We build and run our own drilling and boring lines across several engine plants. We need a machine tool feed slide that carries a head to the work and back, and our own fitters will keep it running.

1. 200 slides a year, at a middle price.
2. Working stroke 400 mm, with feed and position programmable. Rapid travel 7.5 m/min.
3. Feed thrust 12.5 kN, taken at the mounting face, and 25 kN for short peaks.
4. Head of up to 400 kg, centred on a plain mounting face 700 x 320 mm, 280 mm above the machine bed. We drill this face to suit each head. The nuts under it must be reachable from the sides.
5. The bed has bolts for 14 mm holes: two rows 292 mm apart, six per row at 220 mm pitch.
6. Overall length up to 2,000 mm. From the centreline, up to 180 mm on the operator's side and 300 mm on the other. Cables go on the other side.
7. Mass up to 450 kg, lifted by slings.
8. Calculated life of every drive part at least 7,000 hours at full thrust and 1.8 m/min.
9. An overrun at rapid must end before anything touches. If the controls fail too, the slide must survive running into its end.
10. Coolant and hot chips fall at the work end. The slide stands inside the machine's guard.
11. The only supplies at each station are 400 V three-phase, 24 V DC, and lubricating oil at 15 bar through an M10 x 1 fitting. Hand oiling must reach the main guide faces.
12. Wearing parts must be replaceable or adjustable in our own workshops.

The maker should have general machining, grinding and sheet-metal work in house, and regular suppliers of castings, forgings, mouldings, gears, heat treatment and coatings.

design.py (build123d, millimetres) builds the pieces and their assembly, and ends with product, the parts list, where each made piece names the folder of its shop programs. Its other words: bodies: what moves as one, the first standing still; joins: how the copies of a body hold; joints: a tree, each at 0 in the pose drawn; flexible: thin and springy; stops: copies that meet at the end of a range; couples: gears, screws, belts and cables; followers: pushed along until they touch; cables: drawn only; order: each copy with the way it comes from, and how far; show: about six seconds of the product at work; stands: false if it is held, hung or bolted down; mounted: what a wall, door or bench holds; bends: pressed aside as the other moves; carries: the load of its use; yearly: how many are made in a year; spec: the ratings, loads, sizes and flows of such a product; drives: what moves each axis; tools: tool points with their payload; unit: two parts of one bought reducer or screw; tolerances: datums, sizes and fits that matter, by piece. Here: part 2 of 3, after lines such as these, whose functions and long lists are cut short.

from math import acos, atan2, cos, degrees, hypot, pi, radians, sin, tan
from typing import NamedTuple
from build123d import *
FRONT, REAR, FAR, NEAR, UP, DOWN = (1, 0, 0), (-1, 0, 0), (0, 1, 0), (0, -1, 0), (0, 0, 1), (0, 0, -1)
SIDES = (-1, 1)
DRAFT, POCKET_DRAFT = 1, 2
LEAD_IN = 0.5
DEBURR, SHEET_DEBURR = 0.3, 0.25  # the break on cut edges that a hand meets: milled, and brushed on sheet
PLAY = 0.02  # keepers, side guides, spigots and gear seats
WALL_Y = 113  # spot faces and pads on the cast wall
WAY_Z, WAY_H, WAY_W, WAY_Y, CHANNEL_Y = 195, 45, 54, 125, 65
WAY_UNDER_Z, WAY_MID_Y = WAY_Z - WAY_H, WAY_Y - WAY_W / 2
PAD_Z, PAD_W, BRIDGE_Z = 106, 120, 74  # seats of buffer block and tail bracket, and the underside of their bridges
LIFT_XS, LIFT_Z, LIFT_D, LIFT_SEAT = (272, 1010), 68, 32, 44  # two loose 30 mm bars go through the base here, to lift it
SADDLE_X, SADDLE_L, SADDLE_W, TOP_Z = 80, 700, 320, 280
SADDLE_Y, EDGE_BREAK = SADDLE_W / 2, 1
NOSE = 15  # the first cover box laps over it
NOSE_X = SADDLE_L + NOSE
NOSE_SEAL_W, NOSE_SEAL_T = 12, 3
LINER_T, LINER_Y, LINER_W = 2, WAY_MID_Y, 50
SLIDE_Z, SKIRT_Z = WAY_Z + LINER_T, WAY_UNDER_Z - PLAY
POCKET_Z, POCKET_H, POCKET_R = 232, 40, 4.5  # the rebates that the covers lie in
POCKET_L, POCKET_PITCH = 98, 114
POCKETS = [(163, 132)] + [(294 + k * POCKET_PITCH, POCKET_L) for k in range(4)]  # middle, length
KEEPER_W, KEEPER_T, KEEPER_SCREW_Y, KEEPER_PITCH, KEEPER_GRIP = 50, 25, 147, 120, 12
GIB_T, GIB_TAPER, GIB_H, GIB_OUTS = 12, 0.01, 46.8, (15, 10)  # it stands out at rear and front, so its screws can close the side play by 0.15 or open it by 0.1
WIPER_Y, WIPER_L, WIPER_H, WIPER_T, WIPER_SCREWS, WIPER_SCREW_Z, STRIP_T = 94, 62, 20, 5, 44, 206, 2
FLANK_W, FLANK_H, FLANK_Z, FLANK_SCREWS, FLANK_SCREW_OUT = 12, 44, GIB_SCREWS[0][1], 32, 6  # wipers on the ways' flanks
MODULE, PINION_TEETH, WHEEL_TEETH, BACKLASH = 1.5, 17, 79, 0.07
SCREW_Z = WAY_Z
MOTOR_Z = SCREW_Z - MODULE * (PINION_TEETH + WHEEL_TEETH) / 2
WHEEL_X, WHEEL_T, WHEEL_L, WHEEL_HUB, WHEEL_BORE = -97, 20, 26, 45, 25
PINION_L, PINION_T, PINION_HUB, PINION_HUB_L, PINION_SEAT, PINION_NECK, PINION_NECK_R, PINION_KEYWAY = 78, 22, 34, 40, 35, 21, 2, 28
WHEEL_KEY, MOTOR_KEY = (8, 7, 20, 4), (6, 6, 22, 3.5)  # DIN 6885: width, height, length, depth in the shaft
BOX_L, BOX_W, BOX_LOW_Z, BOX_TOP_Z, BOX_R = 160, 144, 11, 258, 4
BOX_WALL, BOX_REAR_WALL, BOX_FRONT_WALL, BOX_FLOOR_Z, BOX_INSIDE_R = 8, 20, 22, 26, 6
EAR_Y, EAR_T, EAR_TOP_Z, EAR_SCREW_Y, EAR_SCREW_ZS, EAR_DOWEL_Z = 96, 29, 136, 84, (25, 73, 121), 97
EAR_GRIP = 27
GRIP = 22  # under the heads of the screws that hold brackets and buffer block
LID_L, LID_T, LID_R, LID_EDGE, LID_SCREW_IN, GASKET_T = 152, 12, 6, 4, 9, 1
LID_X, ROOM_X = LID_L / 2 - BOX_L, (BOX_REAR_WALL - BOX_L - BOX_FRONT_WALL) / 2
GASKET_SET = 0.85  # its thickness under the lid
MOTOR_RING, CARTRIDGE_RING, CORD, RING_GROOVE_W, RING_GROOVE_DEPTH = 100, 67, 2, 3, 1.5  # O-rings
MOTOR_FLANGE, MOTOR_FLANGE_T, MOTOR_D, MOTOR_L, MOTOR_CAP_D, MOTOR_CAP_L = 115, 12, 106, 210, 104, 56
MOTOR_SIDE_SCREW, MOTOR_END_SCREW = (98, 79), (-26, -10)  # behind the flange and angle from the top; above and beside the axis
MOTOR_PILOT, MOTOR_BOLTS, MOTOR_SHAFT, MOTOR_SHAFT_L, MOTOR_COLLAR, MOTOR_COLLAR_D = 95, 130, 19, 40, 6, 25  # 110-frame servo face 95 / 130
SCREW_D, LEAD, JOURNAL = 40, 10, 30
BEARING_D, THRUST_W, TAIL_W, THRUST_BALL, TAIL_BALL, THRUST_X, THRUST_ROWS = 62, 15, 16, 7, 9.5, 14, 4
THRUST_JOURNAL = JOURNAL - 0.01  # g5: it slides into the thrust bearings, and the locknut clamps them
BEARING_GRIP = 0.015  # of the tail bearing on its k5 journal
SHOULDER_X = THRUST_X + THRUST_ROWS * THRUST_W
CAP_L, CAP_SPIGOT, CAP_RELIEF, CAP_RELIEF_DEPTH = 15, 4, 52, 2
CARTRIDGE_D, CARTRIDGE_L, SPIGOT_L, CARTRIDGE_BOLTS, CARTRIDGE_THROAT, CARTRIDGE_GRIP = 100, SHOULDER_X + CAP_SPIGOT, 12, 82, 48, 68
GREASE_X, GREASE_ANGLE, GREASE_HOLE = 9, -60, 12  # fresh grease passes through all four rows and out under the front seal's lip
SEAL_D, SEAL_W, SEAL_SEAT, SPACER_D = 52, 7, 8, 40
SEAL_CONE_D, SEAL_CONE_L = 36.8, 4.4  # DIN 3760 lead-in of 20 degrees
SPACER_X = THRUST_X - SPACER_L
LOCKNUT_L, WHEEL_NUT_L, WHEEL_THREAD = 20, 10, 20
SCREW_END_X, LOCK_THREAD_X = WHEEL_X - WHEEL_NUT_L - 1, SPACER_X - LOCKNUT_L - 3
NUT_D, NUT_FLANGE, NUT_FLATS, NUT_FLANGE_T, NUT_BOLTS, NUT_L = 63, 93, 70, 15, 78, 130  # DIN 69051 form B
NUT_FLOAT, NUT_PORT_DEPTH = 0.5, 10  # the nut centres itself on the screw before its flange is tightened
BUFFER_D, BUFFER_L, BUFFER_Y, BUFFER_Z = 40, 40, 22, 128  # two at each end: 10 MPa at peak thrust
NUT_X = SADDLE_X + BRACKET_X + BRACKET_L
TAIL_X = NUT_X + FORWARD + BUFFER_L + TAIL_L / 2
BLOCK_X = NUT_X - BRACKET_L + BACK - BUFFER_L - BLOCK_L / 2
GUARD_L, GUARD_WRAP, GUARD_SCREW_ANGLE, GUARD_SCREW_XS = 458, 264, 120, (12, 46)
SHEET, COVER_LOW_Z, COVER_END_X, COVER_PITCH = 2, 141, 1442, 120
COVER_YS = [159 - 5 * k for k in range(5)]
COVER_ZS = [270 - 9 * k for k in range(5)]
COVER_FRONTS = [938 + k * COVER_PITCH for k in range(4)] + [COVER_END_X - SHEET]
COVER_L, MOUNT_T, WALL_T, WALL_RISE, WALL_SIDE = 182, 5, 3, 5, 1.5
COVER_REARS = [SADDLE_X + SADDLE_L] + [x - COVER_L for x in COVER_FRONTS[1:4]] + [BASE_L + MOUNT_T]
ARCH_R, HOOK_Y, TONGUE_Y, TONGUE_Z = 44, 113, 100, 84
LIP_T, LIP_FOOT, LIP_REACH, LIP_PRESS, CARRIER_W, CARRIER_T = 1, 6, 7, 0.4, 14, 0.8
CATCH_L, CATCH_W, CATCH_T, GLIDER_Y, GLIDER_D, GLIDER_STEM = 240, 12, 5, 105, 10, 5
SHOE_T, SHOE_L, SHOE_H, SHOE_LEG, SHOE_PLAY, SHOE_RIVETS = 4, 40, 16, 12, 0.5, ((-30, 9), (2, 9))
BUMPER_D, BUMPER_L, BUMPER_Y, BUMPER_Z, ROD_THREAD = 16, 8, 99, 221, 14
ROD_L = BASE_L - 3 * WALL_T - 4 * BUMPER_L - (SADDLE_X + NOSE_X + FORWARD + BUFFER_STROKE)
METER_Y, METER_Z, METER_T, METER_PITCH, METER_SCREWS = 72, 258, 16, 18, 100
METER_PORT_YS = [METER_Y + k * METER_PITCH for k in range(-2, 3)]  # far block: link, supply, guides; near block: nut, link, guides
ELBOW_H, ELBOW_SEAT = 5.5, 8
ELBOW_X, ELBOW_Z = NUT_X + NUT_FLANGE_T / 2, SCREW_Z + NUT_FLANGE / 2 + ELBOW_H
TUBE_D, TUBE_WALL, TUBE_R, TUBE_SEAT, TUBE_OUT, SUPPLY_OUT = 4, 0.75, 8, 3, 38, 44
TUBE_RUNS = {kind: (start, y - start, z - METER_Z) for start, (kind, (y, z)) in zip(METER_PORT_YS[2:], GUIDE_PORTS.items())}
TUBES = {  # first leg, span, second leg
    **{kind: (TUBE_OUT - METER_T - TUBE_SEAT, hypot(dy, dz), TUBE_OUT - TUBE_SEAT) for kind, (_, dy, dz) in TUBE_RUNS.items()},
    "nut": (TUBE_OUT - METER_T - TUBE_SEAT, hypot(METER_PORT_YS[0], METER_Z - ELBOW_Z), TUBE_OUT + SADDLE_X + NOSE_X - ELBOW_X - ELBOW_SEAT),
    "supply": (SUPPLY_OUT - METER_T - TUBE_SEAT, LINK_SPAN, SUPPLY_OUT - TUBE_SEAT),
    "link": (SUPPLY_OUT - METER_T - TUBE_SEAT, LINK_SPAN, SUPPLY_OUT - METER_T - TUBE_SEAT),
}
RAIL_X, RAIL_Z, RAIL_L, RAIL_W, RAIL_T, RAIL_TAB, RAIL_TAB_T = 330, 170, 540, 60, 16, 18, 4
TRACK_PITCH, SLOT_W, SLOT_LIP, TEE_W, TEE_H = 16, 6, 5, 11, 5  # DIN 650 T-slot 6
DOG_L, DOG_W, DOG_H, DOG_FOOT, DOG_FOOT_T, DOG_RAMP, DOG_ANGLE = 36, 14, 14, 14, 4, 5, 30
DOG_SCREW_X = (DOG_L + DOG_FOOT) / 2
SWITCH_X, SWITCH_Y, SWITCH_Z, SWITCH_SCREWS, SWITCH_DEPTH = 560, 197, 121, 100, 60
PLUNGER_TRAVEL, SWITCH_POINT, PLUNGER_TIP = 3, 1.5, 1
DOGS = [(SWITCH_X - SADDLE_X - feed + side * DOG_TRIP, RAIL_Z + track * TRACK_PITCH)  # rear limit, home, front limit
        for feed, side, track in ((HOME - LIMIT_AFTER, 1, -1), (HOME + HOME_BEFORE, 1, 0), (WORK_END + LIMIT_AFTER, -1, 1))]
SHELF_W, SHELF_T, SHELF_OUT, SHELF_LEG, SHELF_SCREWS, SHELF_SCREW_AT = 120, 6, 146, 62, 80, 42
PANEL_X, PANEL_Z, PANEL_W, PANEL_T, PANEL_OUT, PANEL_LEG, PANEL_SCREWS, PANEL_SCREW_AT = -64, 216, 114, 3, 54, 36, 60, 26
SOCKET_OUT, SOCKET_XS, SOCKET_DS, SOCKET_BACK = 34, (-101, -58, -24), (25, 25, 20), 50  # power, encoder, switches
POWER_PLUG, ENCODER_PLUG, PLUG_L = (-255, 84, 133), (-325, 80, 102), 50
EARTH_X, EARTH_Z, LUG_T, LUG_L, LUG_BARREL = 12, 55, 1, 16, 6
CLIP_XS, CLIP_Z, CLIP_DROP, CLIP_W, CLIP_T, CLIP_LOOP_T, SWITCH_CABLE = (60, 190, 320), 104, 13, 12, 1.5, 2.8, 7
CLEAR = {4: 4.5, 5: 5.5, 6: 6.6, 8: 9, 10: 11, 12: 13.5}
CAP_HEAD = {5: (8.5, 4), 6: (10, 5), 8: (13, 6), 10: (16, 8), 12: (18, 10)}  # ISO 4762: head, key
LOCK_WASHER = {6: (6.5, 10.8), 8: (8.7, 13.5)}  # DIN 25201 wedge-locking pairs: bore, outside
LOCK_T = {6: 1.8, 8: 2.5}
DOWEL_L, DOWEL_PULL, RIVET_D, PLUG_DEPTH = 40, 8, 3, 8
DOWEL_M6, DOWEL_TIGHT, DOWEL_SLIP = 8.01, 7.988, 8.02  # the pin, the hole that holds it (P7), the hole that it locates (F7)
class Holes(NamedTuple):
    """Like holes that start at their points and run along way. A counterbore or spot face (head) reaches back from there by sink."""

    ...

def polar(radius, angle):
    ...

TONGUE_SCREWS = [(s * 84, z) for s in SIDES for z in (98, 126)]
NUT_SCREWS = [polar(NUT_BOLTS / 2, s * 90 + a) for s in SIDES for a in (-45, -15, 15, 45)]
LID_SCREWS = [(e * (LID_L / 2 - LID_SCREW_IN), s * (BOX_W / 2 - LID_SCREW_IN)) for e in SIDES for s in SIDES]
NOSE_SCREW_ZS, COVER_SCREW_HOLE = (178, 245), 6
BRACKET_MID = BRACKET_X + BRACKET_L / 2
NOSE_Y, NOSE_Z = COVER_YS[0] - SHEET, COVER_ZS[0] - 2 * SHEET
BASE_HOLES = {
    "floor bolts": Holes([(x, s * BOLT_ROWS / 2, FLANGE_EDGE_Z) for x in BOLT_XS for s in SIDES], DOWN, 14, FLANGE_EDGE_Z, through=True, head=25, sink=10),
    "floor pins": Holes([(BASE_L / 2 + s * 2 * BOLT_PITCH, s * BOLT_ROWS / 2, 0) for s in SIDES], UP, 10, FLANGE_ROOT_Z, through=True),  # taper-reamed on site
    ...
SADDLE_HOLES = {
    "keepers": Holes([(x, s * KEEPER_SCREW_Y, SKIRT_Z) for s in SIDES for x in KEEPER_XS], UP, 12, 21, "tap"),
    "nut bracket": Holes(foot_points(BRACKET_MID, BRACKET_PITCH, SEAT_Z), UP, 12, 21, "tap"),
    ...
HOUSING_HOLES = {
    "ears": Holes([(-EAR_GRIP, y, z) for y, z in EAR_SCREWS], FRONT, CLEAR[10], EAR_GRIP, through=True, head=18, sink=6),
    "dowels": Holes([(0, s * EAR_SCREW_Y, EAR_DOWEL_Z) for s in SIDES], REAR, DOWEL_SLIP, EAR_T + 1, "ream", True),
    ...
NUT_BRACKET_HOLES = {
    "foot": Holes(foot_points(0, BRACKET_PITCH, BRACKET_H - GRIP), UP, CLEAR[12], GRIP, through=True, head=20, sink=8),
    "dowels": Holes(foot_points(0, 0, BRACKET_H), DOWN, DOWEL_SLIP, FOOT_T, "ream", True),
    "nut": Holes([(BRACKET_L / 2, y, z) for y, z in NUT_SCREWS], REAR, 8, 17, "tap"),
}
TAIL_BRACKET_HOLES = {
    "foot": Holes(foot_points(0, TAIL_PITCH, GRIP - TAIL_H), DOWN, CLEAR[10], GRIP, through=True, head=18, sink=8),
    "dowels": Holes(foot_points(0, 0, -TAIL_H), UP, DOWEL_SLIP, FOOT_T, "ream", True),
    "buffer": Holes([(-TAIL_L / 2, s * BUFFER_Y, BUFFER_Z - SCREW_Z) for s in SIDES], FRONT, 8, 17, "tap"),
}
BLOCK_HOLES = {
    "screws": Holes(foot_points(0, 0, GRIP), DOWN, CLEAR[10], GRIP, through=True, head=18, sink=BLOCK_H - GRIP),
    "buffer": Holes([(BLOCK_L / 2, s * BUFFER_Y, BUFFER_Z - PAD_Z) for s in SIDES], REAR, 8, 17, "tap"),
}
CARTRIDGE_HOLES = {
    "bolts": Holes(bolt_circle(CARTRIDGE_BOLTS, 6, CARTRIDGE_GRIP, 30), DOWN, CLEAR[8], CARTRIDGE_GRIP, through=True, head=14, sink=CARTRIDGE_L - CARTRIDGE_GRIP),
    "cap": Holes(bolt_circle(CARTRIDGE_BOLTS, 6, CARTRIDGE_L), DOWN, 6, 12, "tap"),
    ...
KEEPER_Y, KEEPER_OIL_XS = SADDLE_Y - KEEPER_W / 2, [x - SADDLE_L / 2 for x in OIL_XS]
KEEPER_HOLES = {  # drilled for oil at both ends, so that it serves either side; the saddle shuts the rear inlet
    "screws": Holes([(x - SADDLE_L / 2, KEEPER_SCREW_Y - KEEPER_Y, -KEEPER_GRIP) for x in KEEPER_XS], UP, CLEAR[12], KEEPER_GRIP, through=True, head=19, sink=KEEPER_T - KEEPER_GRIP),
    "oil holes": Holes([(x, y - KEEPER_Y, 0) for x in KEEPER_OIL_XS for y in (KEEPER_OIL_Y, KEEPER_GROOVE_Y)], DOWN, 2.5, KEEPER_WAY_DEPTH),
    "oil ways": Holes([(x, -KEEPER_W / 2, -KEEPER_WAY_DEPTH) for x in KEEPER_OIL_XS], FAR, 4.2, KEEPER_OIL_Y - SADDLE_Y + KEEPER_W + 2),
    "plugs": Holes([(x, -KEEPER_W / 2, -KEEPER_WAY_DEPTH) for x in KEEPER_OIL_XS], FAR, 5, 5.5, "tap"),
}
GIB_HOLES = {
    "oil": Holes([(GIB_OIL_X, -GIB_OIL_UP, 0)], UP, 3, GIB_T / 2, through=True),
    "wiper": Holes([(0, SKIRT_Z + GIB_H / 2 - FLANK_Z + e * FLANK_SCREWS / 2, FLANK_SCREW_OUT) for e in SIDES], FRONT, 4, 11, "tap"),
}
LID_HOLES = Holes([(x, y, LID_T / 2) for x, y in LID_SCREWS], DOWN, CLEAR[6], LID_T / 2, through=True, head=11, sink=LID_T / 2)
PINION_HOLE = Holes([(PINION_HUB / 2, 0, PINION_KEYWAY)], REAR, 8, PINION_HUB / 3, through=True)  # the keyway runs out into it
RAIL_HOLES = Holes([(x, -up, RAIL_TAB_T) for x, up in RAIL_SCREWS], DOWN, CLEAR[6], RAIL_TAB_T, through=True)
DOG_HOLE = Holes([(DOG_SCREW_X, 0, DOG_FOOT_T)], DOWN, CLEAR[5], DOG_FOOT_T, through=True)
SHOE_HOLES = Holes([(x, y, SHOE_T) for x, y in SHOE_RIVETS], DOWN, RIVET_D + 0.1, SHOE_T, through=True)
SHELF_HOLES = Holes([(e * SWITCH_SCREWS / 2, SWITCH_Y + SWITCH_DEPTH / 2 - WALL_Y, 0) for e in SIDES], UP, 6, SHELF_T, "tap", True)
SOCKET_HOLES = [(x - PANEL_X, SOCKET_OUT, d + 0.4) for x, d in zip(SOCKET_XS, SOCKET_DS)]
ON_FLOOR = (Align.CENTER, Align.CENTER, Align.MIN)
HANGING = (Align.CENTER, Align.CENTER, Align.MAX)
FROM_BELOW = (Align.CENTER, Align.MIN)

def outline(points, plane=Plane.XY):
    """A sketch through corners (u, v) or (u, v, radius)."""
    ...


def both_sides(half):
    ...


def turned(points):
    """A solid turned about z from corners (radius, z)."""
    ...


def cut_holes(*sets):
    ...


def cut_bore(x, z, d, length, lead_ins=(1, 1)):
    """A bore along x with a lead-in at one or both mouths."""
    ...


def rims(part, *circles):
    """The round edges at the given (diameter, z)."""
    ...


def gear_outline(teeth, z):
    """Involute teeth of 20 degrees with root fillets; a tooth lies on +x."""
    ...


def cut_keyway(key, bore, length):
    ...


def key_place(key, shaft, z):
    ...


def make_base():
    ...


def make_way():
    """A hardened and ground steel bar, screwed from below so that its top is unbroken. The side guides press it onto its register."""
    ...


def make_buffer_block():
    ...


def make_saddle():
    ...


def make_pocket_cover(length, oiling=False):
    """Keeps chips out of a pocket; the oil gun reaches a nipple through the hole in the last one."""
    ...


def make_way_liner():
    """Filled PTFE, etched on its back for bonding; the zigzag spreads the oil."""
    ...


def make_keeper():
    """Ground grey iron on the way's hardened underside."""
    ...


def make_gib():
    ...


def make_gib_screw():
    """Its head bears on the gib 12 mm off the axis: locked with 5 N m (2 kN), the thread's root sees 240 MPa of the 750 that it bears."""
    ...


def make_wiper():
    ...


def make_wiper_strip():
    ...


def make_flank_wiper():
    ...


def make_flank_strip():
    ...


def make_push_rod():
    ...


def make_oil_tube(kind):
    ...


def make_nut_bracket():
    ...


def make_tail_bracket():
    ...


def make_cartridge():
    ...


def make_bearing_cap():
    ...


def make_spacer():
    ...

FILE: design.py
def make_screw_guard():
    inner = CARTRIDGE_D / 2
    with BuildPart() as guard:
        start = Plane.XZ.rotated((0, 0, -GUARD_WRAP / 2))
        revolve(outline([(inner, 0), (inner + SHEET, 0), (inner + SHEET, GUARD_L), (inner, GUARD_L)], start), Axis.Z, GUARD_WRAP)
        for s in SIDES:
            way = (*polar(1, s * GUARD_SCREW_ANGLE), 0)
            cut_holes(Holes([(0, 0, x) for x in GUARD_SCREW_XS], way, CLEAR[5], inner + 2 * SHEET, through=True))
        cut_holes(Holes([(0, 0, GREASE_X)], (*polar(1, GREASE_ANGLE), 0), GREASE_HOLE, inner + 2 * SHEET, through=True))
    return guard.part


# ---------------------------------------------------------------- gearbox


def housing_room():
    with BuildPart() as room:
        with Locations((ROOM_X, 0, BOX_FLOOR_Z)):
            Box(BOX_L - BOX_REAR_WALL - BOX_FRONT_WALL, BOX_W - 2 * BOX_WALL, BOX_TOP_Z, align=ON_FLOOR)
        fillet(room.edges().filter_by_position(Axis.Z, 0, BOX_TOP_Z), BOX_INSIDE_R)
    return room.part


def housing_body(stock=0):
    """The outside, parted at y = 0. With stock, the machined faces get their draft too."""
    slope, half = tan(radians(DRAFT)), BOX_W / 2
    lean = slope if stock else 0
    plan = [(0, -stock - EAR_Y * lean), (EAR_Y, -stock), (EAR_Y, EAR_T, 3), (half, EAR_T + (EAR_Y - half) * slope, 3), (half, BOX_L + stock), (0, BOX_L + stock + half * lean)]
    box = [(0, BOX_LOW_Z), (EAR_Y + 1, BOX_LOW_Z + (EAR_Y + 1) * slope), (EAR_Y + 1, EAR_TOP_Z, 6), (half, EAR_TOP_Z + (EAR_Y + 1 - half) * slope, 3), (half, BOX_TOP_Z + stock), (0, BOX_TOP_Z + stock + half * lean)]
    with BuildPart() as body:
        extrude(outline(both_sides(plan), Plane((0, 0, 0), x_dir=FAR, z_dir=UP)), BOX_TOP_Z + 20, UP)
        extrude(outline(both_sides(box), Plane.YZ.offset(20)), BOX_L + 40, REAR, mode=Mode.INTERSECT)
    return body.part


def make_gearbox_housing():
    with BuildPart() as housing:
        add(housing_body())
        fillet([e for e in housing.edges().filter_by(Axis.Z).group_by(Axis.X)[0] if abs(e.center().Y) > 1], BOX_R)
        add(housing_room(), mode=Mode.SUBTRACT)
        cut_bore(-BOX_FRONT_WALL - 1, SCREW_Z, BEARING_D, BOX_FRONT_WALL + 1, (0, 1))
        cut_bore(-BOX_L, MOTOR_Z, MOTOR_PILOT, BOX_REAR_WALL + 1, (1, 0))
        for bore, centre, inward in ((MOTOR_RING, (-BOX_L, 0, MOTOR_Z), FRONT), (CARTRIDGE_RING, (0, 0, SCREW_Z), REAR)):
            with BuildSketch(Plane(centre, z_dir=inward)):
                Circle((bore + CORD + RING_GROOVE_W) / 2)
                Circle((bore + CORD - RING_GROOVE_W) / 2, mode=Mode.SUBTRACT)
            extrude(amount=RING_GROOVE_DEPTH, mode=Mode.SUBTRACT)
        cut_holes(*HOUSING_HOLES.values())
    return housing.part


def make_gearbox_lid():
    with BuildPart() as lid:
        with BuildSketch():
            RectangleRounded(LID_L, BOX_W, LID_R)
        extrude(amount=LID_T)
        fillet(lid.edges().group_by(Axis.Z)[-1], LID_EDGE)
        cut_holes(LID_HOLES)
    return lid.part


def make_lid_gasket():
    with BuildPart() as gasket:
        with BuildSketch():
            RectangleRounded(LID_L, BOX_W, LID_R)
            with Locations((ROOM_X - LID_X, 0)):
                RectangleRounded(BOX_L - BOX_REAR_WALL - BOX_FRONT_WALL, BOX_W - 2 * BOX_WALL, BOX_INSIDE_R, mode=Mode.SUBTRACT)
            with Locations(*LID_SCREWS):
                Circle(CLEAR[6] / 2, mode=Mode.SUBTRACT)
        extrude(amount=GASKET_T)
    return gasket.part


def make_pinion():
    """A hub on the motor's shaft, a neck for the hob to run out, and the teeth."""
    with BuildPart() as pinion:
        Cylinder(PINION_HUB / 2, PINION_HUB_L, align=ON_FLOOR)
        Cylinder(PINION_NECK / 2, PINION_L - PINION_T, align=ON_FLOOR)
        extrude(gear_outline(PINION_TEETH, PINION_L - PINION_T), PINION_T, UP)
        Hole(CLEAR[6] / 2)
        Cylinder(MOTOR_SHAFT / 2, PINION_SEAT, align=ON_FLOOR, mode=Mode.SUBTRACT)
        fillet(rims(pinion, (PINION_NECK, PINION_HUB_L)), PINION_NECK_R)
        chamfer(rims(pinion, (MOTOR_SHAFT, 0), (PINION_HUB, 0)), LEAD_IN)
        cut_keyway(MOTOR_KEY, MOTOR_SHAFT, PINION_KEYWAY)
        cut_holes(PINION_HOLE)
    return pinion.part


def make_wheel():
    """Its teeth are induction-hardened like the pinion's; bore and hub face are ground afterwards."""
    with BuildPart() as wheel:
        Cylinder(WHEEL_HUB / 2, WHEEL_L, align=ON_FLOOR)
        extrude(gear_outline(WHEEL_TEETH, 0), WHEEL_T, UP)
        Hole(WHEEL_BORE / 2)
        chamfer(rims(wheel, (WHEEL_HUB, WHEEL_L), (WHEEL_BORE, 0), (WHEEL_BORE, WHEEL_L)), LEAD_IN)
        cut_keyway(WHEEL_KEY, WHEEL_BORE, WHEEL_L)
    return wheel.part


# ---------------------------------------------------------------- telescopic cover


def arch(k, depth, thickness, z=0):
    """An upturned U on the cover's lower edge, whose outside lies depth under that of box k."""
    outer, inner = [(COVER_YS[k] - t, COVER_ZS[k] - t, 2 * SHEET - t) for t in (depth, depth + thickness)]
    return outline(both_sides([inner, (inner[0], COVER_LOW_Z), (outer[0], COVER_LOW_Z), outer]), Plane.XY.offset(z))


def make_cover_box(k):
    y = COVER_YS[k]
    with BuildPart() as box:
        extrude(arch(k, 0, SHEET), COVER_FRONTS[k] - COVER_REARS[k], UP)
        ends, lower = box.edges().filter_by(Axis.Z, reverse=True), box.edges().filter_by(Axis.Z).group_by(Axis.Y)[0]
        chamfer(ends + lower, SHEET_DEBURR)
        if k == 0:
            cut_holes(Holes([(-y, height, NOSE / 2) for height in NOSE_SCREW_ZS], FRONT, COVER_SCREW_HOLE, 2 * y, through=True))
    return box.part


def make_lip_carrier(k):
    """A stepped profile in the mouth of box k: its back is spot-welded, and its jaw clamps the lip's foot."""
    step = CARRIER_W - LIP_FOOT
    with BuildPart() as carrier:
        extrude(arch(k, SHEET, CARRIER_T), step, UP)
        extrude(arch(k, SHEET, LIP_T + CARRIER_T, step), CARRIER_T, DOWN)
        extrude(arch(k, SHEET + LIP_T, CARRIER_T, step), LIP_FOOT, UP)
    return carrier.part


def make_cover_lip(k):
    """A thin blade that slants out of box k and bends on the next one, with some 10 N of drag. It is drawn as it sits; free, it reaches 2 mm further."""
    with BuildPart() as lip:
        extrude(arch(k, SHEET, LIP_T), LIP_FOOT, DOWN)
        loft([arch(k, SHEET, LIP_T), arch(k + 1, LIP_PRESS - LIP_T, LIP_T, LIP_REACH)], ruled=True)
    return lip.part


def make_cover_wall(k):
    """The rear wall of a sliding box: it hooks under the ways, and its raised rim is what the larger box's catch strip pulls on."""
    y, top, roof = COVER_YS[k] + WALL_SIDE, COVER_ZS[k] + WALL_RISE, min(SCREW_Z + ARCH_R, COVER_ZS[k] - 6)
    right = [(ARCH_R, roof, 20), (ARCH_R, SLIDE_Z, 2), (WAY_Y + 1, SLIDE_Z), (WAY_Y + 1, WAY_UNDER_Z - 0.5), (HOOK_Y, WAY_UNDER_Z - 0.5, 1), (HOOK_Y, COVER_LOW_Z, 1), (y, COVER_LOW_Z, 1), (y, top, 4)]
    with BuildPart() as wall:
        extrude(outline(both_sides(right)), WALL_T, UP)
        with Locations(*[(s * (WAY_Y + u), WAY_Z + v) for s in SIDES for u, v in SHOE_RIVETS]):
            Hole(SHOE_HOLES.d / 2)
    return wall.part


def make_cover_mount():
    """The rear wall of the last box, screwed to the base's front face."""
    y = COVER_YS[4] + WALL_SIDE
    with BuildPart() as mount:
        extrude(outline(both_sides([(TONGUE_Y, TONGUE_Z, 6), (TONGUE_Y, COVER_LOW_Z, 3), (y, COVER_LOW_Z, 1), (y, COVER_ZS[4] + WALL_RISE, 4)])), MOUNT_T, UP)
        with Locations(*TONGUE_SCREWS):
            Hole(CLEAR[8] / 2)
    return mount.part


def make_cover_end_plate():
    with BuildPart() as plate:
        extrude(outline(both_sides([(COVER_YS[4], COVER_LOW_Z), (COVER_YS[4], COVER_ZS[4], 2 * SHEET)])), SHEET, UP)
    return plate.part


def make_nose_seal():
    """Closed-cell foam between the saddle's nose and the first box, squeezed by a third."""
    with BuildPart() as seal:
        Box(NOSE_SEAL_W, 2 * (NOSE_Y - SHEET), NOSE_SEAL_T, align=ON_FLOOR)
    return seal.part


def make_catch_strip():
    with BuildPart() as strip:
        Box(CATCH_W, CATCH_L, CATCH_T, align=ON_FLOOR)
        with GridLocations(0, 2 * GLIDER_Y, 1, 2):
            Hole(GLIDER_STEM / 2)
    return strip.part


def shoe_outline():
    return [(-SHOE_L, 0, 2), (SHOE_PLAY, 0, 1.6), (SHOE_PLAY, -SHOE_LEG, 2), (SHOE_LEG, -SHOE_LEG, 2), (SHOE_LEG, SHOE_H, 2), (-SHOE_L, SHOE_H, 2)]


def make_cover_shoe():
    with BuildPart() as shoe:
        extrude(outline(shoe_outline()), SHOE_T, UP)
        cut_holes(SHOE_HOLES)
    return shoe.part


# ---------------------------------------------------------------- dogs and brackets


def make_dog_rail():
    with BuildPart() as rail:
        Box(RAIL_L - 2 * RAIL_TAB, RAIL_W, RAIL_T, align=ON_FLOOR)
        with BuildSketch(Plane.YZ):
            with Locations(*[(k * TRACK_PITCH, RAIL_T - SLOT_LIP - TEE_H) for k in (-1, 0, 1)]):
                Rectangle(TEE_W, TEE_H, align=FROM_BELOW)
                Rectangle(SLOT_W, TEE_H + SLOT_LIP, align=FROM_BELOW)
        extrude(amount=RAIL_L / 2, both=True, mode=Mode.SUBTRACT)
        Box(RAIL_L, RAIL_W, RAIL_TAB_T, align=ON_FLOOR)
        cut_holes(RAIL_HOLES)
    return rail.part


def dog_outline():
    end, flat, toe = DOG_L / 2, DOG_L / 2 - DOG_RAMP / tan(radians(DOG_ANGLE)), DOG_L / 2 + DOG_FOOT
    return [(-end, 0), (toe, 0), (toe, DOG_FOOT_T), (end, DOG_FOOT_T, 2.2), (end, DOG_H - DOG_RAMP), (flat, DOG_H), (-flat, DOG_H), (-end, DOG_H - DOG_RAMP)]


def make_dog():
    with BuildPart() as dog:
        extrude(outline(dog_outline(), Plane.XZ), DOG_W / 2, both=True)
        cut_holes(DOG_HOLE)
    return dog.part


def angle_section(out, leg, t):
    return outline([(0, 0, 2 * t), (out, 0), (out, t), (t, t, t), (t, leg), (0, leg)], Plane.YZ)


def make_switch_bracket():
    with BuildPart() as bracket:
        extrude(angle_section(SHELF_OUT, SHELF_LEG, SHELF_T), SHELF_W / 2, both=True)
        cut_holes(SHELF_HOLES, Holes([(e * SHELF_SCREWS / 2, 0, SHELF_SCREW_AT) for e in SIDES], FAR, CLEAR[8], SHELF_T, through=True))
    return bracket.part


def make_socket_bracket():
    with BuildPart() as bracket:
        extrude(angle_section(PANEL_OUT, PANEL_LEG, PANEL_T), PANEL_W / 2, both=True)
        cut_holes(Holes([(e * PANEL_SCREWS / 2, 0, PANEL_SCREW_AT) for e in SIDES], FAR, CLEAR[6], PANEL_T, through=True))
        for x, y, d in SOCKET_HOLES:
            with Locations((x, y)):
                Hole(d / 2)
    return bracket.part


# ---------------------------------------------------------------- bought parts


def make_motor():
    # The servo's case, with encoder and brake under the rear cap; two angled sockets on the far side
    with BuildPart() as motor:
        with BuildSketch():
            RectangleRounded(MOTOR_FLANGE, MOTOR_FLANGE, 6)
            with PolarLocations(MOTOR_BOLTS / 2, 4, 45):
                Circle(CLEAR[8] / 2, mode=Mode.SUBTRACT)
        extrude(amount=-MOTOR_FLANGE_T)
        body, cap, pilot, seam = MOTOR_D / 2, MOTOR_CAP_D / 2, (MOTOR_PILOT - 2 * PLAY) / 2, MOTOR_CAP_L - MOTOR_L
        add(turned([(0, -MOTOR_L), (cap, -MOTOR_L, 6), (cap, seam - 3), (body, seam), (body, 0), (pilot, 0), (pilot, 4.5), (pilot - LEAD_IN, 5), (0, 5)]))
        with Locations((0, 0, -MOTOR_CAP_L)):
            Cylinder(MOTOR_COLLAR_D / 2 + 0.05, MOTOR_L, align=ON_FLOOR, mode=Mode.SUBTRACT)
        behind, angle = MOTOR_SIDE_SCREW
        for seat in (Plane((*polar(body - 0.5, angle), -behind), z_dir=(*polar(1, angle), 0)), Plane((*MOTOR_END_SCREW, -MOTOR_L), z_dir=DOWN)):
            with Locations(seat.location):
                add(make_button_screw(4, 8))
        for x, y, z in (POWER_PLUG, ENCODER_PLUG):
            with Locations((z - MOTOR_Z, -y, x + BOX_L)):
                Cylinder(13, 26, align=HANGING)
                Box(26, y - 35, 26, align=(Align.CENTER, Align.MIN, Align.MAX))
                Cylinder(11.5, 12, align=ON_FLOOR)
    return motor.part


MOTOR_KEY_AT, WHEEL_KEY_AT = MOTOR_COLLAR + PINION_KEYWAY / 2, WHEEL_X + WHEEL_L / 2


def make_motor_shaft():
    r, collar = (MOTOR_SHAFT - PLAY) / 2, MOTOR_COLLAR_D / 2
    with BuildPart() as shaft:
        add(turned([(0, -MOTOR_CAP_L), (collar, -MOTOR_CAP_L), (collar, MOTOR_COLLAR), (r, MOTOR_COLLAR), (r, MOTOR_SHAFT_L - 1), (r - 1, MOTOR_SHAFT_L), (0, MOTOR_SHAFT_L)]))
        with Locations(key_place(MOTOR_KEY, MOTOR_SHAFT, MOTOR_KEY_AT)):
            add(make_key(MOTOR_KEY), mode=Mode.SUBTRACT)
        cut_holes(Holes([(0, 0, MOTOR_SHAFT_L)], DOWN, 6, 16, "tap"))
    return shaft.part


def make_key(key):
    with BuildPart() as part:
        with BuildSketch():
            SlotOverall(key[2], key[0])
        extrude(amount=key[1])
    return part.part


def make_ball_screw():
    tail, clip = TAIL_X - TAIL_W / 2, TAIL_X + TAIL_W / 2
    steps = [(WHEEL_THREAD, WHEEL_X + 2), (WHEEL_BORE - PLAY, WHEEL_X + WHEEL_L), (JOURNAL - 2, LOCK_THREAD_X), (THRUST_JOURNAL, SHOULDER_X),
             (SCREW_D, tail), (JOURNAL, clip), (28.6, clip + 1.6), (JOURNAL, clip + 6)]  # diameter, up to x
    with BuildPart() as screw:
        start = SCREW_END_X
        for d, end in steps:
            with Locations((0, 0, start)):
                Cylinder(d / 2, end - start, align=ON_FLOOR)
            start = end
        add(turned([(SEAL_CONE_D / 2, SHOULDER_X), (SCREW_D, SHOULDER_X), (SCREW_D - SEAL_CONE_D / 2, SHOULDER_X + 2 * SEAL_CONE_L)]), mode=Mode.SUBTRACT)
        chamfer(rims(screw, (WHEEL_THREAD, SCREW_END_X), (WHEEL_BORE - PLAY, WHEEL_X + 2), (THRUST_JOURNAL, LOCK_THREAD_X), (JOURNAL, start)), LEAD_IN)
        with Locations(key_place(WHEEL_KEY, WHEEL_BORE, WHEEL_KEY_AT)):
            add(make_key(WHEEL_KEY), mode=Mode.SUBTRACT)
    return screw.part


NUT_PORT = Holes([(NUT_FLANGE / 2, 0, -NUT_FLANGE_T / 2)], REAR, 8, NUT_PORT_DEPTH, "tap", fine=1)
METER_PORTS = Holes([(y - METER_Y, 0, METER_T) for y in METER_PORT_YS], DOWN, 8, 9, "tap", fine=1)


def make_ball_nut():
    """Two nuts with a preload spacer between them; oil enters at the standard M8 x 1 port in the flange."""
    r = (NUT_D - PLAY) / 2
    with BuildPart() as nut:
        with BuildSketch():
            Circle(NUT_FLANGE / 2)
            Rectangle(NUT_FLANGE, NUT_FLATS, mode=Mode.INTERSECT)
            with Locations(*[(z, y) for y, z in NUT_SCREWS]):
                Circle(CLEAR[8] / 2, mode=Mode.SUBTRACT)
        extrude(amount=-NUT_FLANGE_T)
        add(turned([(0, 0), (r, 0), (r, 56), (r - 0.5, 56), (r - 0.5, 64), (r, 64), (r, NUT_L - 1), (r - 1, NUT_L), (0, NUT_L)]))
        Hole(SCREW_D / 2)
        cut_holes(NUT_PORT, Holes(NUT_PORT.points, REAR, 3, r, through=True))
    return nut.part


def make_ring(bore, outside, width):
    with BuildPart() as ring:
        Cylinder(outside / 2, width, align=ON_FLOOR)
        Hole(bore / 2)
        if width > 2:
            chamfer(ring.edges().filter_by(GeomType.CIRCLE), LEAD_IN)
    return ring.part


def make_inner_ring(bore, width, ball, count):
    """A bearing's inner ring with its balls."""
    track = (JOURNAL + BEARING_D) / 4
    with BuildPart() as ring:
        add(make_ring(bore, 2 * track - 0.6 * ball, width))
        with Locations((0, 0, width / 2)):
            with PolarLocations(track, count):
                Sphere(ball / 2)
    return ring.part


def make_outer_ring(width, ball):
    track = (JOURNAL + BEARING_D) / 4
    with BuildPart() as ring:
        add(make_ring(2 * track + 0.6 * ball, BEARING_D, width))
        with Locations((0, 0, width / 2)):
            Torus(track, ball / 2 + PLAY, mode=Mode.SUBTRACT)
    return ring.part


def make_o_ring(bore):
    with BuildPart() as ring:
        Torus((bore + CORD) / 2, CORD / 2)
    return ring.part


def make_lip_seal():
    r, lip = SEAL_D / 2, SPACER_D / 2
    return turned([(r, 0), (r, SEAL_W), (lip + 1, SEAL_W), (lip, 2), (lip, 1), (lip + 1.5, 1), (lip + 2.5, SEAL_W - 1.5), (r - 1.5, SEAL_W - 1.5), (r - 1.5, 0)])


def make_locknut(thread, outside, length):
    with BuildPart() as nut:
        add(make_ring(thread, outside, length))
        with PolarLocations(outside / 2, 4):
            Box(4, 5, length, align=ON_FLOOR, mode=Mode.SUBTRACT)
    return nut.part


def make_circlip():
    with BuildPart() as clip:
        with BuildSketch():
            with Locations((-0.6, 0)):
                Circle(17.2)
            with Locations((16.5, 4), (16.5, -4)):
                Circle(2.8)
                Circle(1, mode=Mode.SUBTRACT)
            Circle(14.3, mode=Mode.SUBTRACT)
            Rectangle(25, 2, align=(Align.MIN, Align.CENTER), mode=Mode.SUBTRACT)
        extrude(amount=1.5)
    return clip.part


def make_buffer():
    return turned([(0, -14), (4, -14), (4, 0), (BUFFER_D / 2, 0), (BUFFER_D / 2, BUFFER_L, 3), (0, BUFFER_L)])


def make_bumper():
    return turned([(0, 0), (BUMPER_D / 2, 0), (BUMPER_D / 2 - 1, BUMPER_L, 2), (0, BUMPER_L)])


def make_bar_plug():
    """Closes a lifting bar's hole while the bar is out."""
    r = LIFT_D / 2
    return turned([(r - 3, -12), (r, -12), (r, 0), (r + 4, 0), (r + 4, 3), (0, 3), (0, 0), (r - 3, 0)])


def make_glider():
    """Its ribbed stem grips the catch strip; once the boxes are nested, the next one's roof holds it captive."""
    foot, ribs = COVER_ZS[1] - COVER_ZS[0] + SHEET + CATCH_T, (GLIDER_STEM + 0.1) / 2
    return turned([(0, foot), (GLIDER_D / 2, foot, 1), (GLIDER_D / 2, 0), (ribs, 0), (ribs, CATCH_T - 0.5, 1), (0, CATCH_T - 0.5)])


def hexagon(flats, z):
    with BuildSketch(Plane.XY.offset(z)) as sketch:
        RegularPolygon(flats / 2, 6, major_radius=False)
    return sketch.sketch


def make_metering_block():
    with BuildPart() as block:
        Box(METER_SCREWS + 14, METER_T, METER_T, align=ON_FLOOR)
        cut_holes(Holes([(e * METER_SCREWS / 2, 0, METER_T) for e in SIDES], DOWN, CLEAR[5], METER_T, through=True), METER_PORTS)
        cut_holes(Holes([(METER_PORT_YS[0] - METER_Y, 0, 5)], FRONT, 3, METER_PORT_YS[-1] - METER_PORT_YS[0], through=True))
    return block.part


def make_fitting(thread, flats):
    """A straight compression fitting for 4 mm tube."""
    with BuildPart() as fitting:
        Cylinder(thread / 2, 7, align=HANGING)
        extrude(hexagon(flats, 0), 4)
        Cylinder(4, 6, align=ON_FLOOR)
        extrude(hexagon(10, 5), 7)
        with Locations((0, 0, 12)):
            CounterBoreHole(TUBE_D / 2 - TUBE_WALL, TUBE_D / 2, 12 - TUBE_SEAT)
    return fitting.part


def make_elbow():
    """An angled compression fitting; the tube leaves along x."""
    with BuildPart() as elbow:
        Cylinder(4, 7, align=HANGING)
        Box(10, 10, 2 * ELBOW_H, align=ON_FLOOR)
        with BuildSketch(Plane.YZ.shift_origin((0, 0, ELBOW_H))):
            Circle(4)
        extrude(amount=ELBOW_SEAT + 2)
        with BuildSketch(Plane.YZ.shift_origin((0, 0, ELBOW_H)).offset(ELBOW_SEAT + 2)):
            RegularPolygon(5, 6, major_radius=False)
        extrude(amount=7)
        cut_holes(Holes([(ELBOW_SEAT, 0, ELBOW_H)], FRONT, TUBE_D, 10, through=True), Holes([(0, 0, ELBOW_H)], FRONT, TUBE_D - 2 * TUBE_WALL, 10, through=True), Holes([(0, 0, -7)], UP, 3, ELBOW_H + 9))
    return elbow.part


def make_vent():
    with BuildPart() as vent:
        add(turned([(2.5, -7), (5, -7), (5, 9, 2), (0, 9), (0, 6), (2.5, 6)]))
        extrude(hexagon(13, 0), 4)
        Cylinder(2.5, 10, mode=Mode.SUBTRACT)
    return vent.part


def make_oil_nipple():
    with BuildPart() as nipple:
        add(turned([(1, -5.5), (3, -5.5), (3, 3), (2.2, 5), (3.25, 7.5, 1.5), (2, 10), (0, 10), (0, 8), (1, 8)]))
        extrude(hexagon(7, 0), 3)
        Cylinder(1, 6, mode=Mode.SUBTRACT)
    return nipple.part


def make_switch_block():
    with BuildPart() as block:
        with Locations((0, SWITCH_DEPTH / 2)):
            Box(SWITCH_SCREWS - 20, SWITCH_DEPTH, 82, align=ON_FLOOR)
            fillet(block.edges().filter_by(Axis.Y).group_by(Axis.Z)[-1], 5)
            Box(SHELF_W, 30, 10, align=ON_FLOOR)
            with GridLocations(SWITCH_SCREWS, 0, 2, 1):
                Hole(CLEAR[6] / 2)
        cut_holes(Holes([(0, 0, z - SWITCH_Z) for _, z in DOGS], FAR, 10.05, 25, through=True))
        with Locations(Plane((10 - SWITCH_SCREWS / 2, SWITCH_DEPTH - 12, 40), z_dir=REAR).location):
            add(turned([(0, 0), (10, 0), (10, 20, 4), (0, 20)]))  # cable gland
    return block.part


def make_switch_plunger():
    return turned([(0, 0), (PLUNGER_TIP, 0), (5, 4), (5, 30), (0, 30)])


def make_t_nut():
    with BuildPart() as nut:
        Box(10, 10, 4, align=HANGING)
        Box(10, SLOT_W - 0.3, 4, align=ON_FLOOR)
        Hole(2.5)
    return nut.part


def make_plug():
    """A keyed M23 plug with its coupling nut."""
    return turned([(11.5, 2), (14, 2), (14, 20), (12, 22), (12, 40), (8, PLUG_L), (0, PLUG_L), (0, 12), (11.5, 12)])

def make_socket(d):
    """A keyed bulkhead coupling: its collar lies on z = 0; behind the panel a sealed metal shell holds the contacts, and a gland grips the cable's sheath."""
    r = d / 2
    with BuildPart() as socket:
        add(turned([(0, -SOCKET_BACK), (r - 4, -SOCKET_BACK, 2), (r - 4, 14 - SOCKET_BACK), (r - 1, 14 - SOCKET_BACK), (r - 1, -12), (r, -12), (r, 0), (r + 2.5, 0), (r + 2.5, 3),
                    (r - 1, 3), (r - 1, 18), (r - 3, 18), (r - 3, 6), (0, 6)]))
        extrude(hexagon(d - 5, 3 - SOCKET_BACK), 9)
        with Locations((r - 3, 0, 6)):
            Box(3, 2, 10, align=ON_FLOOR)
        with Locations((0, 0, 6)):
            with PolarLocations(0.4 * r, 6, 30):
                Cylinder(0.8, 8, align=ON_FLOOR)
    return socket.part


def make_socket_nut(d):
    with BuildPart() as nut:
        extrude(hexagon(d + 4, 0), 4)
        Hole(d / 2)
    return nut.part


def make_cable_clip():
    r = SWITCH_CABLE / 2
    with BuildPart() as clip:
        with BuildSketch(Plane.YZ):
            with Locations((-CLIP_DROP, r + CLIP_LOOP_T)):
                Circle(r + CLIP_LOOP_T)
            with Locations((-CLIP_DROP, 0)):
                Rectangle(CLIP_DROP + 6, CLIP_T, align=(Align.MIN, Align.MIN))
            with Locations((-CLIP_DROP, r + CLIP_LOOP_T)):
                Circle(r, mode=Mode.SUBTRACT)
        extrude(amount=CLIP_W / 2, both=True)
        Hole(CLEAR[5] / 2)
    return clip.part


def make_earth_lug():
    with BuildPart() as lug:
        Cylinder(5.5, LUG_T, align=ON_FLOOR)
        Box(LUG_L, 4, LUG_T, align=(Align.MIN, Align.CENTER, Align.MIN))
        with Locations(Plane((LUG_L, 0, LUG_BARREL / 2 + 0.1), z_dir=FRONT).location):
            Cylinder(LUG_BARREL / 2, 8, align=HANGING)
        Hole(3.25)
    return lug.part


def shank(d, length):
    return [(0, -length), (d / 2 - 0.6, -length), (d / 2, 0.6 - length), (d / 2, 0)]


def make_cap_screw(d, length):
    head, key = CAP_HEAD[d]
    with BuildPart() as screw:
        add(turned(shank(d, length) + [(head / 2, 0), (head / 2, 0.9 * d), (head / 2 - 0.1 * d, d), (0, d)]))
        extrude(hexagon(key, d), -0.55 * d, mode=Mode.SUBTRACT)
    return screw.part


def make_button_screw(d, length):
    r, high = 0.95 * d, 0.55 * d
    with BuildPart() as screw:
        add(turned(shank(d, length) + [(r, 0), (r, 0.15 * high), (0.75 * r, 0.8 * high, 0.6 * d), (0.4 * r, high), (0, high)]))
        extrude(hexagon((d + 1) / 2, high), -0.4 * d, mode=Mode.SUBTRACT)
    return screw.part


def make_screw_plug(d, length=PLUG_DEPTH):
    with BuildPart() as plug:
        add(turned(shank(d, length) + [(0, 0)]))
        extrude(hexagon(d / 2, 0), -0.4 * d, mode=Mode.SUBTRACT)
    return plug.part


def make_dowel(length, pull=False):
    with BuildPart() as dowel:
        Cylinder(DOWEL_M6 / 2, length, align=ON_FLOOR)
        chamfer(dowel.edges().filter_by(GeomType.CIRCLE), 0.8)
        if pull:
            cut_holes(Holes([(0, 0, length)], DOWN, 5, DOWEL_PULL, "tap"))
    return dowel.part


def make_rivet():
    grip, r = WALL_T + SHOE_T, RIVET_D / 2
    return turned([(0, 1.8), (2, 1.8, 1.8), (2.6, 0), (r, 0), (r, -grip), (2.6, -grip), (2, -grip - 1.8, 1.8), (0, -grip - 1.8)])


# ---------------------------------------------------------------- places


def at(point, way, x_dir=None):
    """A piece's origin at point, its z along way."""
    return Plane(point, x_dir=x_dir, z_dir=way).location


def on_screw(x):
    return at((x, 0, SCREW_Z), FRONT, UP)


def across(x, y=0, z=0):
    """A flat piece standing across the travel."""
    return at((x, y, z), FRONT, FAR)


def on_pocket(k, side):
    return at((SADDLE_X + POCKETS[k][0], side * (SADDLE_Y - SHEET), POCKET_Z), (0, side, 0), FRONT)


def seats(holes, grip=0, on=Location()):
    """Where the heads sit of what is screwed into these holes through grip."""
    return [on * at(Vector(p) - Vector(holes.way) * grip, -Vector(holes.way)) for p in holes.points]


def on_tubes(kind):
    start, dy, dz = TUBE_RUNS[kind]
    return [at((TUBE_X, s * start, METER_Z), FRONT, (0, s * dy, dz)) for s in SIDES]


def dowel_seats(holes, on=Location()):
    return seats(holes, -holes.depth, on)


def copies(name, first, last=None):
    return [f"{name}-{k}" for k in range(first, (last or first) + 1)]


ON_SADDLE = Pos(SADDLE_X, 0, 0)
ON_NUT_BRACKET, ON_TAIL_BRACKET, ON_BLOCK = Pos(SADDLE_X + BRACKET_MID, 0, SCREW_Z), Pos(TAIL_X, 0, SCREW_Z), Pos(BLOCK_X, 0, PAD_Z)
ON_MOTOR = at((-BOX_L, 0, MOTOR_Z), FRONT, UP)
ON_GIB = at((SADDLE_X - GIB_OUTS[0], WAY_Y + PLAY, SKIRT_Z + GIB_H / 2), FAR, FRONT)
ON_KEEPERS = [at((SADDLE_X + SADDLE_L / 2, s * KEEPER_Y, SKIRT_Z), UP, (s, 0, 0)) for s in SIDES]
ON_FLANKS = [at((SADDLE_X - out, s * WAY_Y, FLANK_Z), REAR, (0, s, 0)) for s, out in zip(SIDES, (0, GIB_OUTS[0]))]
FACE_X = SADDLE_X + NOSE_X
BUMPER_XS = [FACE_X + ROD_L] + COVER_REARS[1:4]
CATCH_XS = [x - CARRIER_W - CATCH_W for x in COVER_FRONTS[:2]] + COVER_REARS[3:]
ON_CATCHES = [Pos(x + CATCH_W / 2, 0, z - SHEET - CATCH_T) for x, z in zip(CATCH_XS, COVER_ZS)]
TUBE_X = FACE_X + METER_T + TUBE_SEAT
RAIL_FACE_Y = SADDLE_Y + RAIL_T
SOCKET_Y = BOX_W / 2 + SOCKET_OUT
CLIP_Y = WALL_Y + SWITCH_CABLE / 2 + CLIP_LOOP_T

if __name__ == "__main__":
    bar_plug, liner, keeper, gib_screw, wiper, wiper_strip = make_bar_plug(), make_way_liner(), make_keeper(), make_gib_screw(), make_wiper(), make_wiper_strip()
    push_rod, catch_strip, shoe, dog, glider = make_push_rod(), make_catch_strip(), make_cover_shoe(), make_dog(), make_glider()
    tube, metering_block = {kind: make_oil_tube(kind) for kind in TUBES}, make_metering_block()
    flank_wiper, flank_strip, flank_screw = make_flank_wiper(), make_flank_strip(), make_button_screw(4, 16)
    way, plug_m5, small_button, lip_seal = make_way(), make_screw_plug(5, 4), make_button_screw(4, 8), make_lip_seal()
    pocket_cover, long_pocket_cover = make_pocket_cover(POCKET_L), make_pocket_cover(POCKETS[0][1])
    thrust_inner, thrust_outer = make_inner_ring(JOURNAL, THRUST_W, THRUST_BALL, 16), make_outer_ring(THRUST_W, THRUST_BALL)
    buffer, bumper, fitting, nipple, plunger, t_nut = make_buffer(), make_bumper(), make_fitting(8, 10), make_oil_nipple(), make_switch_plunger(), make_t_nut()
    plug, socket, socket_nut, clip = make_plug(), make_socket(SOCKET_DS[0]), make_socket_nut(SOCKET_DS[0]), make_cable_clip()
    lock = {d: make_ring(*LOCK_WASHER[d], LOCK_T[d]) for d in LOCK_T}
    dowel, rivet, button, plug_m8, plug_m10 = make_dowel(DOWEL_L, pull=True), make_rivet(), make_button_screw(5, 10), make_screw_plug(8), make_screw_plug(10)
    cap = {size: make_cap_screw(*size) for size in ((5, 12), (5, 16), (5, 25), (6, 12), (6, 16), (6, 20), (6, 60), (8, 16), (8, 25), (8, 30), (8, 80), (10, 40), (12, 30), (12, 40), (10, 45), (12, 80))}
    assembly = Compound(children=[
        Location() * make_base(),  # Base-1
        *[Pos(0, s * WAY_MID_Y, WAY_UNDER_Z) * way for s in SIDES],  # Way
        *[p * cap[12, 80] for p in seats(BASE_HOLES["ways"])],  # Way screw
        *[p * bar_plug for side in ("near", "far") for p in seats(BASE_HOLES[f"{side} lifting bars"])],  # Bar plug
        *[p * plug_m10 for p in seats(BASE_HOLES["drain"]) + seats(HOUSING_HOLES["drain"])],  # Oil plug
        ON_BLOCK * make_buffer_block(),  # Buffer block-1
        *[p * cap[10, 40] for p in seats(BASE_HOLES["buffer block"], GRIP)],  # Block screw
        *[p * buffer for p in seats(BLOCK_HOLES["buffer"], 0, ON_BLOCK) + seats(TAIL_BRACKET_HOLES["buffer"], 0, ON_TAIL_BRACKET)],  # End buffer
        ON_TAIL_BRACKET * make_tail_bracket(),  # Tail bracket-1
        *[p * cap[10, 40] for p in seats(BASE_HOLES["tail bracket"], GRIP)],  # Tail screw
        *[p * dowel for p in dowel_seats(BASE_HOLES["tail dowels"]) + dowel_seats(BASE_HOLES["gearbox dowels"]) + dowel_seats(SADDLE_HOLES["bracket dowels"], ON_SADDLE)],  # Dowel

        ON_SADDLE * make_saddle(),  # Saddle-1
        *[on_pocket(0, s) * long_pocket_cover for s in SIDES],  # Long pocket cover
        *[on_pocket(k, s) * pocket_cover for s in SIDES for k in range(1, 5) if (k, s) != (4, -1)],  # Pocket cover
        on_pocket(4, -1) * make_pocket_cover(POCKET_L, oiling=True),  # Oiling cover-1
        *[p * small_button for side in ("near", "far") for p in seats(SADDLE_HOLES[f"{side} pockets"], SHEET, ON_SADDLE)],  # Pocket screw
        *[at((SADDLE_X + SADDLE_L / 2, s * LINER_Y, WAY_Z), UP, (s, 0, 0)) * liner for s in SIDES],  # Way liner
        *[p * keeper for p in ON_KEEPERS],  # Keeper
        *[p * plug_m5 for on in ON_KEEPERS for p in seats(KEEPER_HOLES["plugs"], 0, on)],  # Keeper plug
        *[p * cap[12, 30] for p in seats(SADDLE_HOLES["keepers"], KEEPER_GRIP, ON_SADDLE)],  # Keeper screw
        ON_GIB * make_gib(),  # Gib-1
        *[p * gib_screw for end, out in zip(("rear", "front"), GIB_OUTS) for p in seats(SADDLE_HOLES[f"{end} gib screw"], out, ON_SADDLE)],  # Gib screw
        *[across(SADDLE_X - WIPER_T, s * WIPER_Y, WIPER_SCREW_Z) * wiper for s in SIDES],  # Wiper
        *[across(SADDLE_X - WIPER_T - STRIP_T, s * WIPER_Y, WIPER_SCREW_Z) * wiper_strip for s in SIDES],  # Wiper strip
        *[p * cap[5, 16] for p in seats(SADDLE_HOLES["wipers"], WIPER_T + STRIP_T, ON_SADDLE)],  # Wiper screw
        *[p * flank_wiper for p in ON_FLANKS],  # Flank wiper
        *[p * Pos(0, 0, WIPER_T) * flank_strip for p in ON_FLANKS],  # Flank strip
        *[p * flank_screw for p in seats(SADDLE_HOLES["flank wiper"], WIPER_T + STRIP_T, ON_SADDLE) + seats(GIB_HOLES["wiper"], WIPER_T + STRIP_T, ON_GIB)],  # Flank screw
        *[p * nipple for name in ("rear nipples", "pocket nipple") for p in seats(SADDLE_HOLES[name], 0, ON_SADDLE)],  # Oil nipple
        *[p * plug_m8 for name in ("rear plugs", "near plug", "far plug") for p in seats(SADDLE_HOLES[name], 0, ON_SADDLE)],  # Blanking plug
        ON_NUT_BRACKET * make_nut_bracket(),  # Nut bracket-1
        *[p * cap[12, 40] for p in seats(SADDLE_HOLES["nut bracket"], GRIP, ON_SADDLE)],  # Bracket screw
        at((NUT_X, 0, SCREW_Z), REAR, UP) * make_ball_nut(),  # Ball nut-1
        Pos(ELBOW_X, 0, ELBOW_Z - ELBOW_H) * make_elbow(),  # Nut elbow-1
        *[p * cap[8, 30] for p in seats(NUT_BRACKET_HOLES["nut"], NUT_FLANGE_T, ON_NUT_BRACKET)],  # Flange screw
        *[across(FACE_X, s * METER_Y, METER_Z) * metering_block for s in SIDES],  # Metering block
        *[p * cap[5, 25] for p in seats(SADDLE_HOLES["metering block"], METER_T, ON_SADDLE)],  # Metering screw
        *[across(FACE_X + METER_T, s * y, METER_Z) * fitting for s in SIDES for y in METER_PORT_YS],  # Tube fitting
        *[p * fitting for p in seats(SADDLE_HOLES["oil ports"], 0, ON_SADDLE)],  # Tube fitting
        seats(SADDLE_HOLES["inlet"], 0, ON_SADDLE)[0] * make_fitting(10, 12),  # Oil inlet-1
        *[p * tube["way"] for p in on_tubes("way")],  # Way oil tube
        *[p * tube["side"] for p in on_tubes("side")],  # Side oil tube
        *[p * tube["keeper"] for p in on_tubes("keeper")],  # Keeper oil tube
        at((TUBE_X, -METER_PORT_YS[0], METER_Z), FRONT, (0, METER_PORT_YS[0], ELBOW_Z - METER_Z)) * tube["nut"],  # Nut oil tube-1
        across(TUBE_X, METER_PORT_YS[1], METER_Z) * tube["supply"],  # Supply oil tube-1
        across(TUBE_X, -METER_PORT_YS[1], METER_Z) * tube["link"],  # Link oil tube-1
        *[p * push_rod for p in seats(SADDLE_HOLES["push rods"], 0, ON_SADDLE)],  # Push rod
        at((SADDLE_X + RAIL_X, SADDLE_Y, RAIL_Z), FAR, FRONT) * make_dog_rail(),  # Dog rail-1
        *[p * cap[6, 16] for p in seats(SADDLE_HOLES["dog rail"], RAIL_TAB_T, ON_SADDLE)],  # Rail screw
        *[at((SADDLE_X + x, RAIL_FACE_Y, z), FAR, FRONT) * dog for x, z in DOGS],  # Dog
        *[at((SADDLE_X + x + DOG_SCREW_X, RAIL_FACE_Y - SLOT_LIP, z), FAR, FRONT) * t_nut for x, z in DOGS],  # T-nut
        *[at((SADDLE_X + x + DOG_SCREW_X, RAIL_FACE_Y + DOG_FOOT_T, z), FAR) * cap[5, 12] for x, z in DOGS],  # Dog screw

        on_screw(0) * make_ball_screw(),  # Ball screw-1
        *[on_screw(THRUST_X + k * THRUST_W) * thrust_inner for k in range(THRUST_ROWS)],  # Thrust bearing inner
        *[on_screw(THRUST_X + k * THRUST_W) * thrust_outer for k in range(THRUST_ROWS)],  # Thrust bearing outer
        on_screw(TAIL_X - TAIL_W / 2) * make_inner_ring(JOURNAL - BEARING_GRIP, TAIL_W, TAIL_BALL, 9),  # Tail bearing inner-1
        on_screw(TAIL_X - TAIL_W / 2) * make_outer_ring(TAIL_W, TAIL_BALL),  # Tail bearing outer-1
        on_screw(TAIL_X + TAIL_W / 2) * make_circlip(),  # Circlip-1
        on_screw(0) * make_cartridge(),  # Cartridge-1
        on_screw(SHOULDER_X) * make_bearing_cap(),  # Bearing cap-1
        *[p * cap[8, 80] for p in seats(HOUSING_HOLES["cartridge"], CARTRIDGE_GRIP)],  # Cartridge screw
        *[p * cap[6, 20] for p in seats(CARTRIDGE_HOLES["cap"], CAP_L - CAP_SPIGOT, on_screw(0))],  # Cap screw
        *[at((x, 0, SCREW_Z), REAR) * lip_seal for x in (SEAL_SEAT - SPIGOT_L, SHOULDER_X + CAP_L)],  # Lip seal
        *[p * nipple for p in seats(CARTRIDGE_HOLES["nipple"], 0, on_screw(0)) + seats(HOUSING_HOLES["grease"])],  # Grease nipple
        on_screw(SPACER_X) * make_spacer(),  # Spacer-1
        on_screw(SPACER_X - LOCKNUT_L) * make_locknut(JOURNAL, 48, LOCKNUT_L),  # Bearing locknut-1
        on_screw(0) * make_screw_guard(),  # Screw guard-1
        *[p * button for s in SIDES for p in seats(CARTRIDGE_HOLES[f"guard {s}"], SHEET, on_screw(0))],  # Guard screw

        Location() * make_gearbox_housing(),  # Gearbox housing-1
        *[p * cap[10, 45] for p in seats(BASE_HOLES["gearbox"], EAR_GRIP)],  # Gearbox screw
        seats(HOUSING_HOLES["vent"])[0] * make_vent(),  # Vent-1
        on_screw(-RING_GROOVE_DEPTH / 2) * make_o_ring(CARTRIDGE_RING),  # Cartridge O-ring-1
        ON_MOTOR * Pos(0, 0, RING_GROOVE_DEPTH / 2) * make_o_ring(MOTOR_RING),  # Motor O-ring-1
        Pos(LID_X, 0, BOX_TOP_Z) * make_lid_gasket(),  # Lid gasket-1
        Pos(LID_X, 0, BOX_TOP_Z + GASKET_SET) * make_gearbox_lid(),  # Gearbox lid-1
        *[p * cap[6, 20] for p in seats(HOUSING_HOLES["lid"], GASKET_SET + LID_T / 2)],  # Lid screw
        on_screw(WHEEL_X) * make_wheel(),  # Wheel-1
        on_screw(0) * key_place(WHEEL_KEY, WHEEL_BORE, WHEEL_KEY_AT) * make_key(WHEEL_KEY),  # Wheel key-1
        on_screw(WHEEL_X - WHEEL_NUT_L) * make_locknut(WHEEL_THREAD, 32, WHEEL_NUT_L),  # Wheel locknut-1
        ON_MOTOR * make_motor(),  # Motor-1
        ON_MOTOR * make_motor_shaft(),  # Motor shaft-1
        ON_MOTOR * key_place(MOTOR_KEY, MOTOR_SHAFT, MOTOR_KEY_AT) * make_key(MOTOR_KEY),  # Motor key-1
        ON_MOTOR * Pos(0, 0, MOTOR_COLLAR) * make_pinion(),  # Pinion-1
        ON_MOTOR * Pos(0, 0, MOTOR_COLLAR + PINION_L) * lock[6],  # Pinion washer-1
        ON_MOTOR * Pos(0, 0, MOTOR_COLLAR + PINION_L + LOCK_T[6]) * cap[6, 60],  # Pinion screw-1
        *[p * lock[8] for p in seats(HOUSING_HOLES["motor"], MOTOR_FLANGE_T)],  # Lock washer
        *[p * cap[8, 25] for p in seats(HOUSING_HOLES["motor"], MOTOR_FLANGE_T + LOCK_T[8])],  # Motor screw

        Pos(SADDLE_X + SADDLE_L + NOSE / 2, 0, NOSE_Z) * make_nose_seal(),  # Nose seal-1
        across(COVER_REARS[0]) * make_cover_box(0),  # Cover box A-1
        across(COVER_REARS[1]) * make_cover_box(1),  # Cover box B-1
        across(COVER_REARS[2]) * make_cover_box(2),  # Cover box C-1
        across(COVER_REARS[3]) * make_cover_box(3),  # Cover box D-1
        across(COVER_REARS[4]) * make_cover_box(4),  # Cover box E-1
        across(COVER_FRONTS[0]) * make_cover_lip(0),  # Cover lip A-1
        across(COVER_FRONTS[1]) * make_cover_lip(1),  # Cover lip B-1
        across(COVER_FRONTS[2]) * make_cover_lip(2),  # Cover lip C-1
        across(COVER_FRONTS[3]) * make_cover_lip(3),  # Cover lip D-1
        across(COVER_FRONTS[0] - CARRIER_W) * make_lip_carrier(0),  # Lip carrier A-1
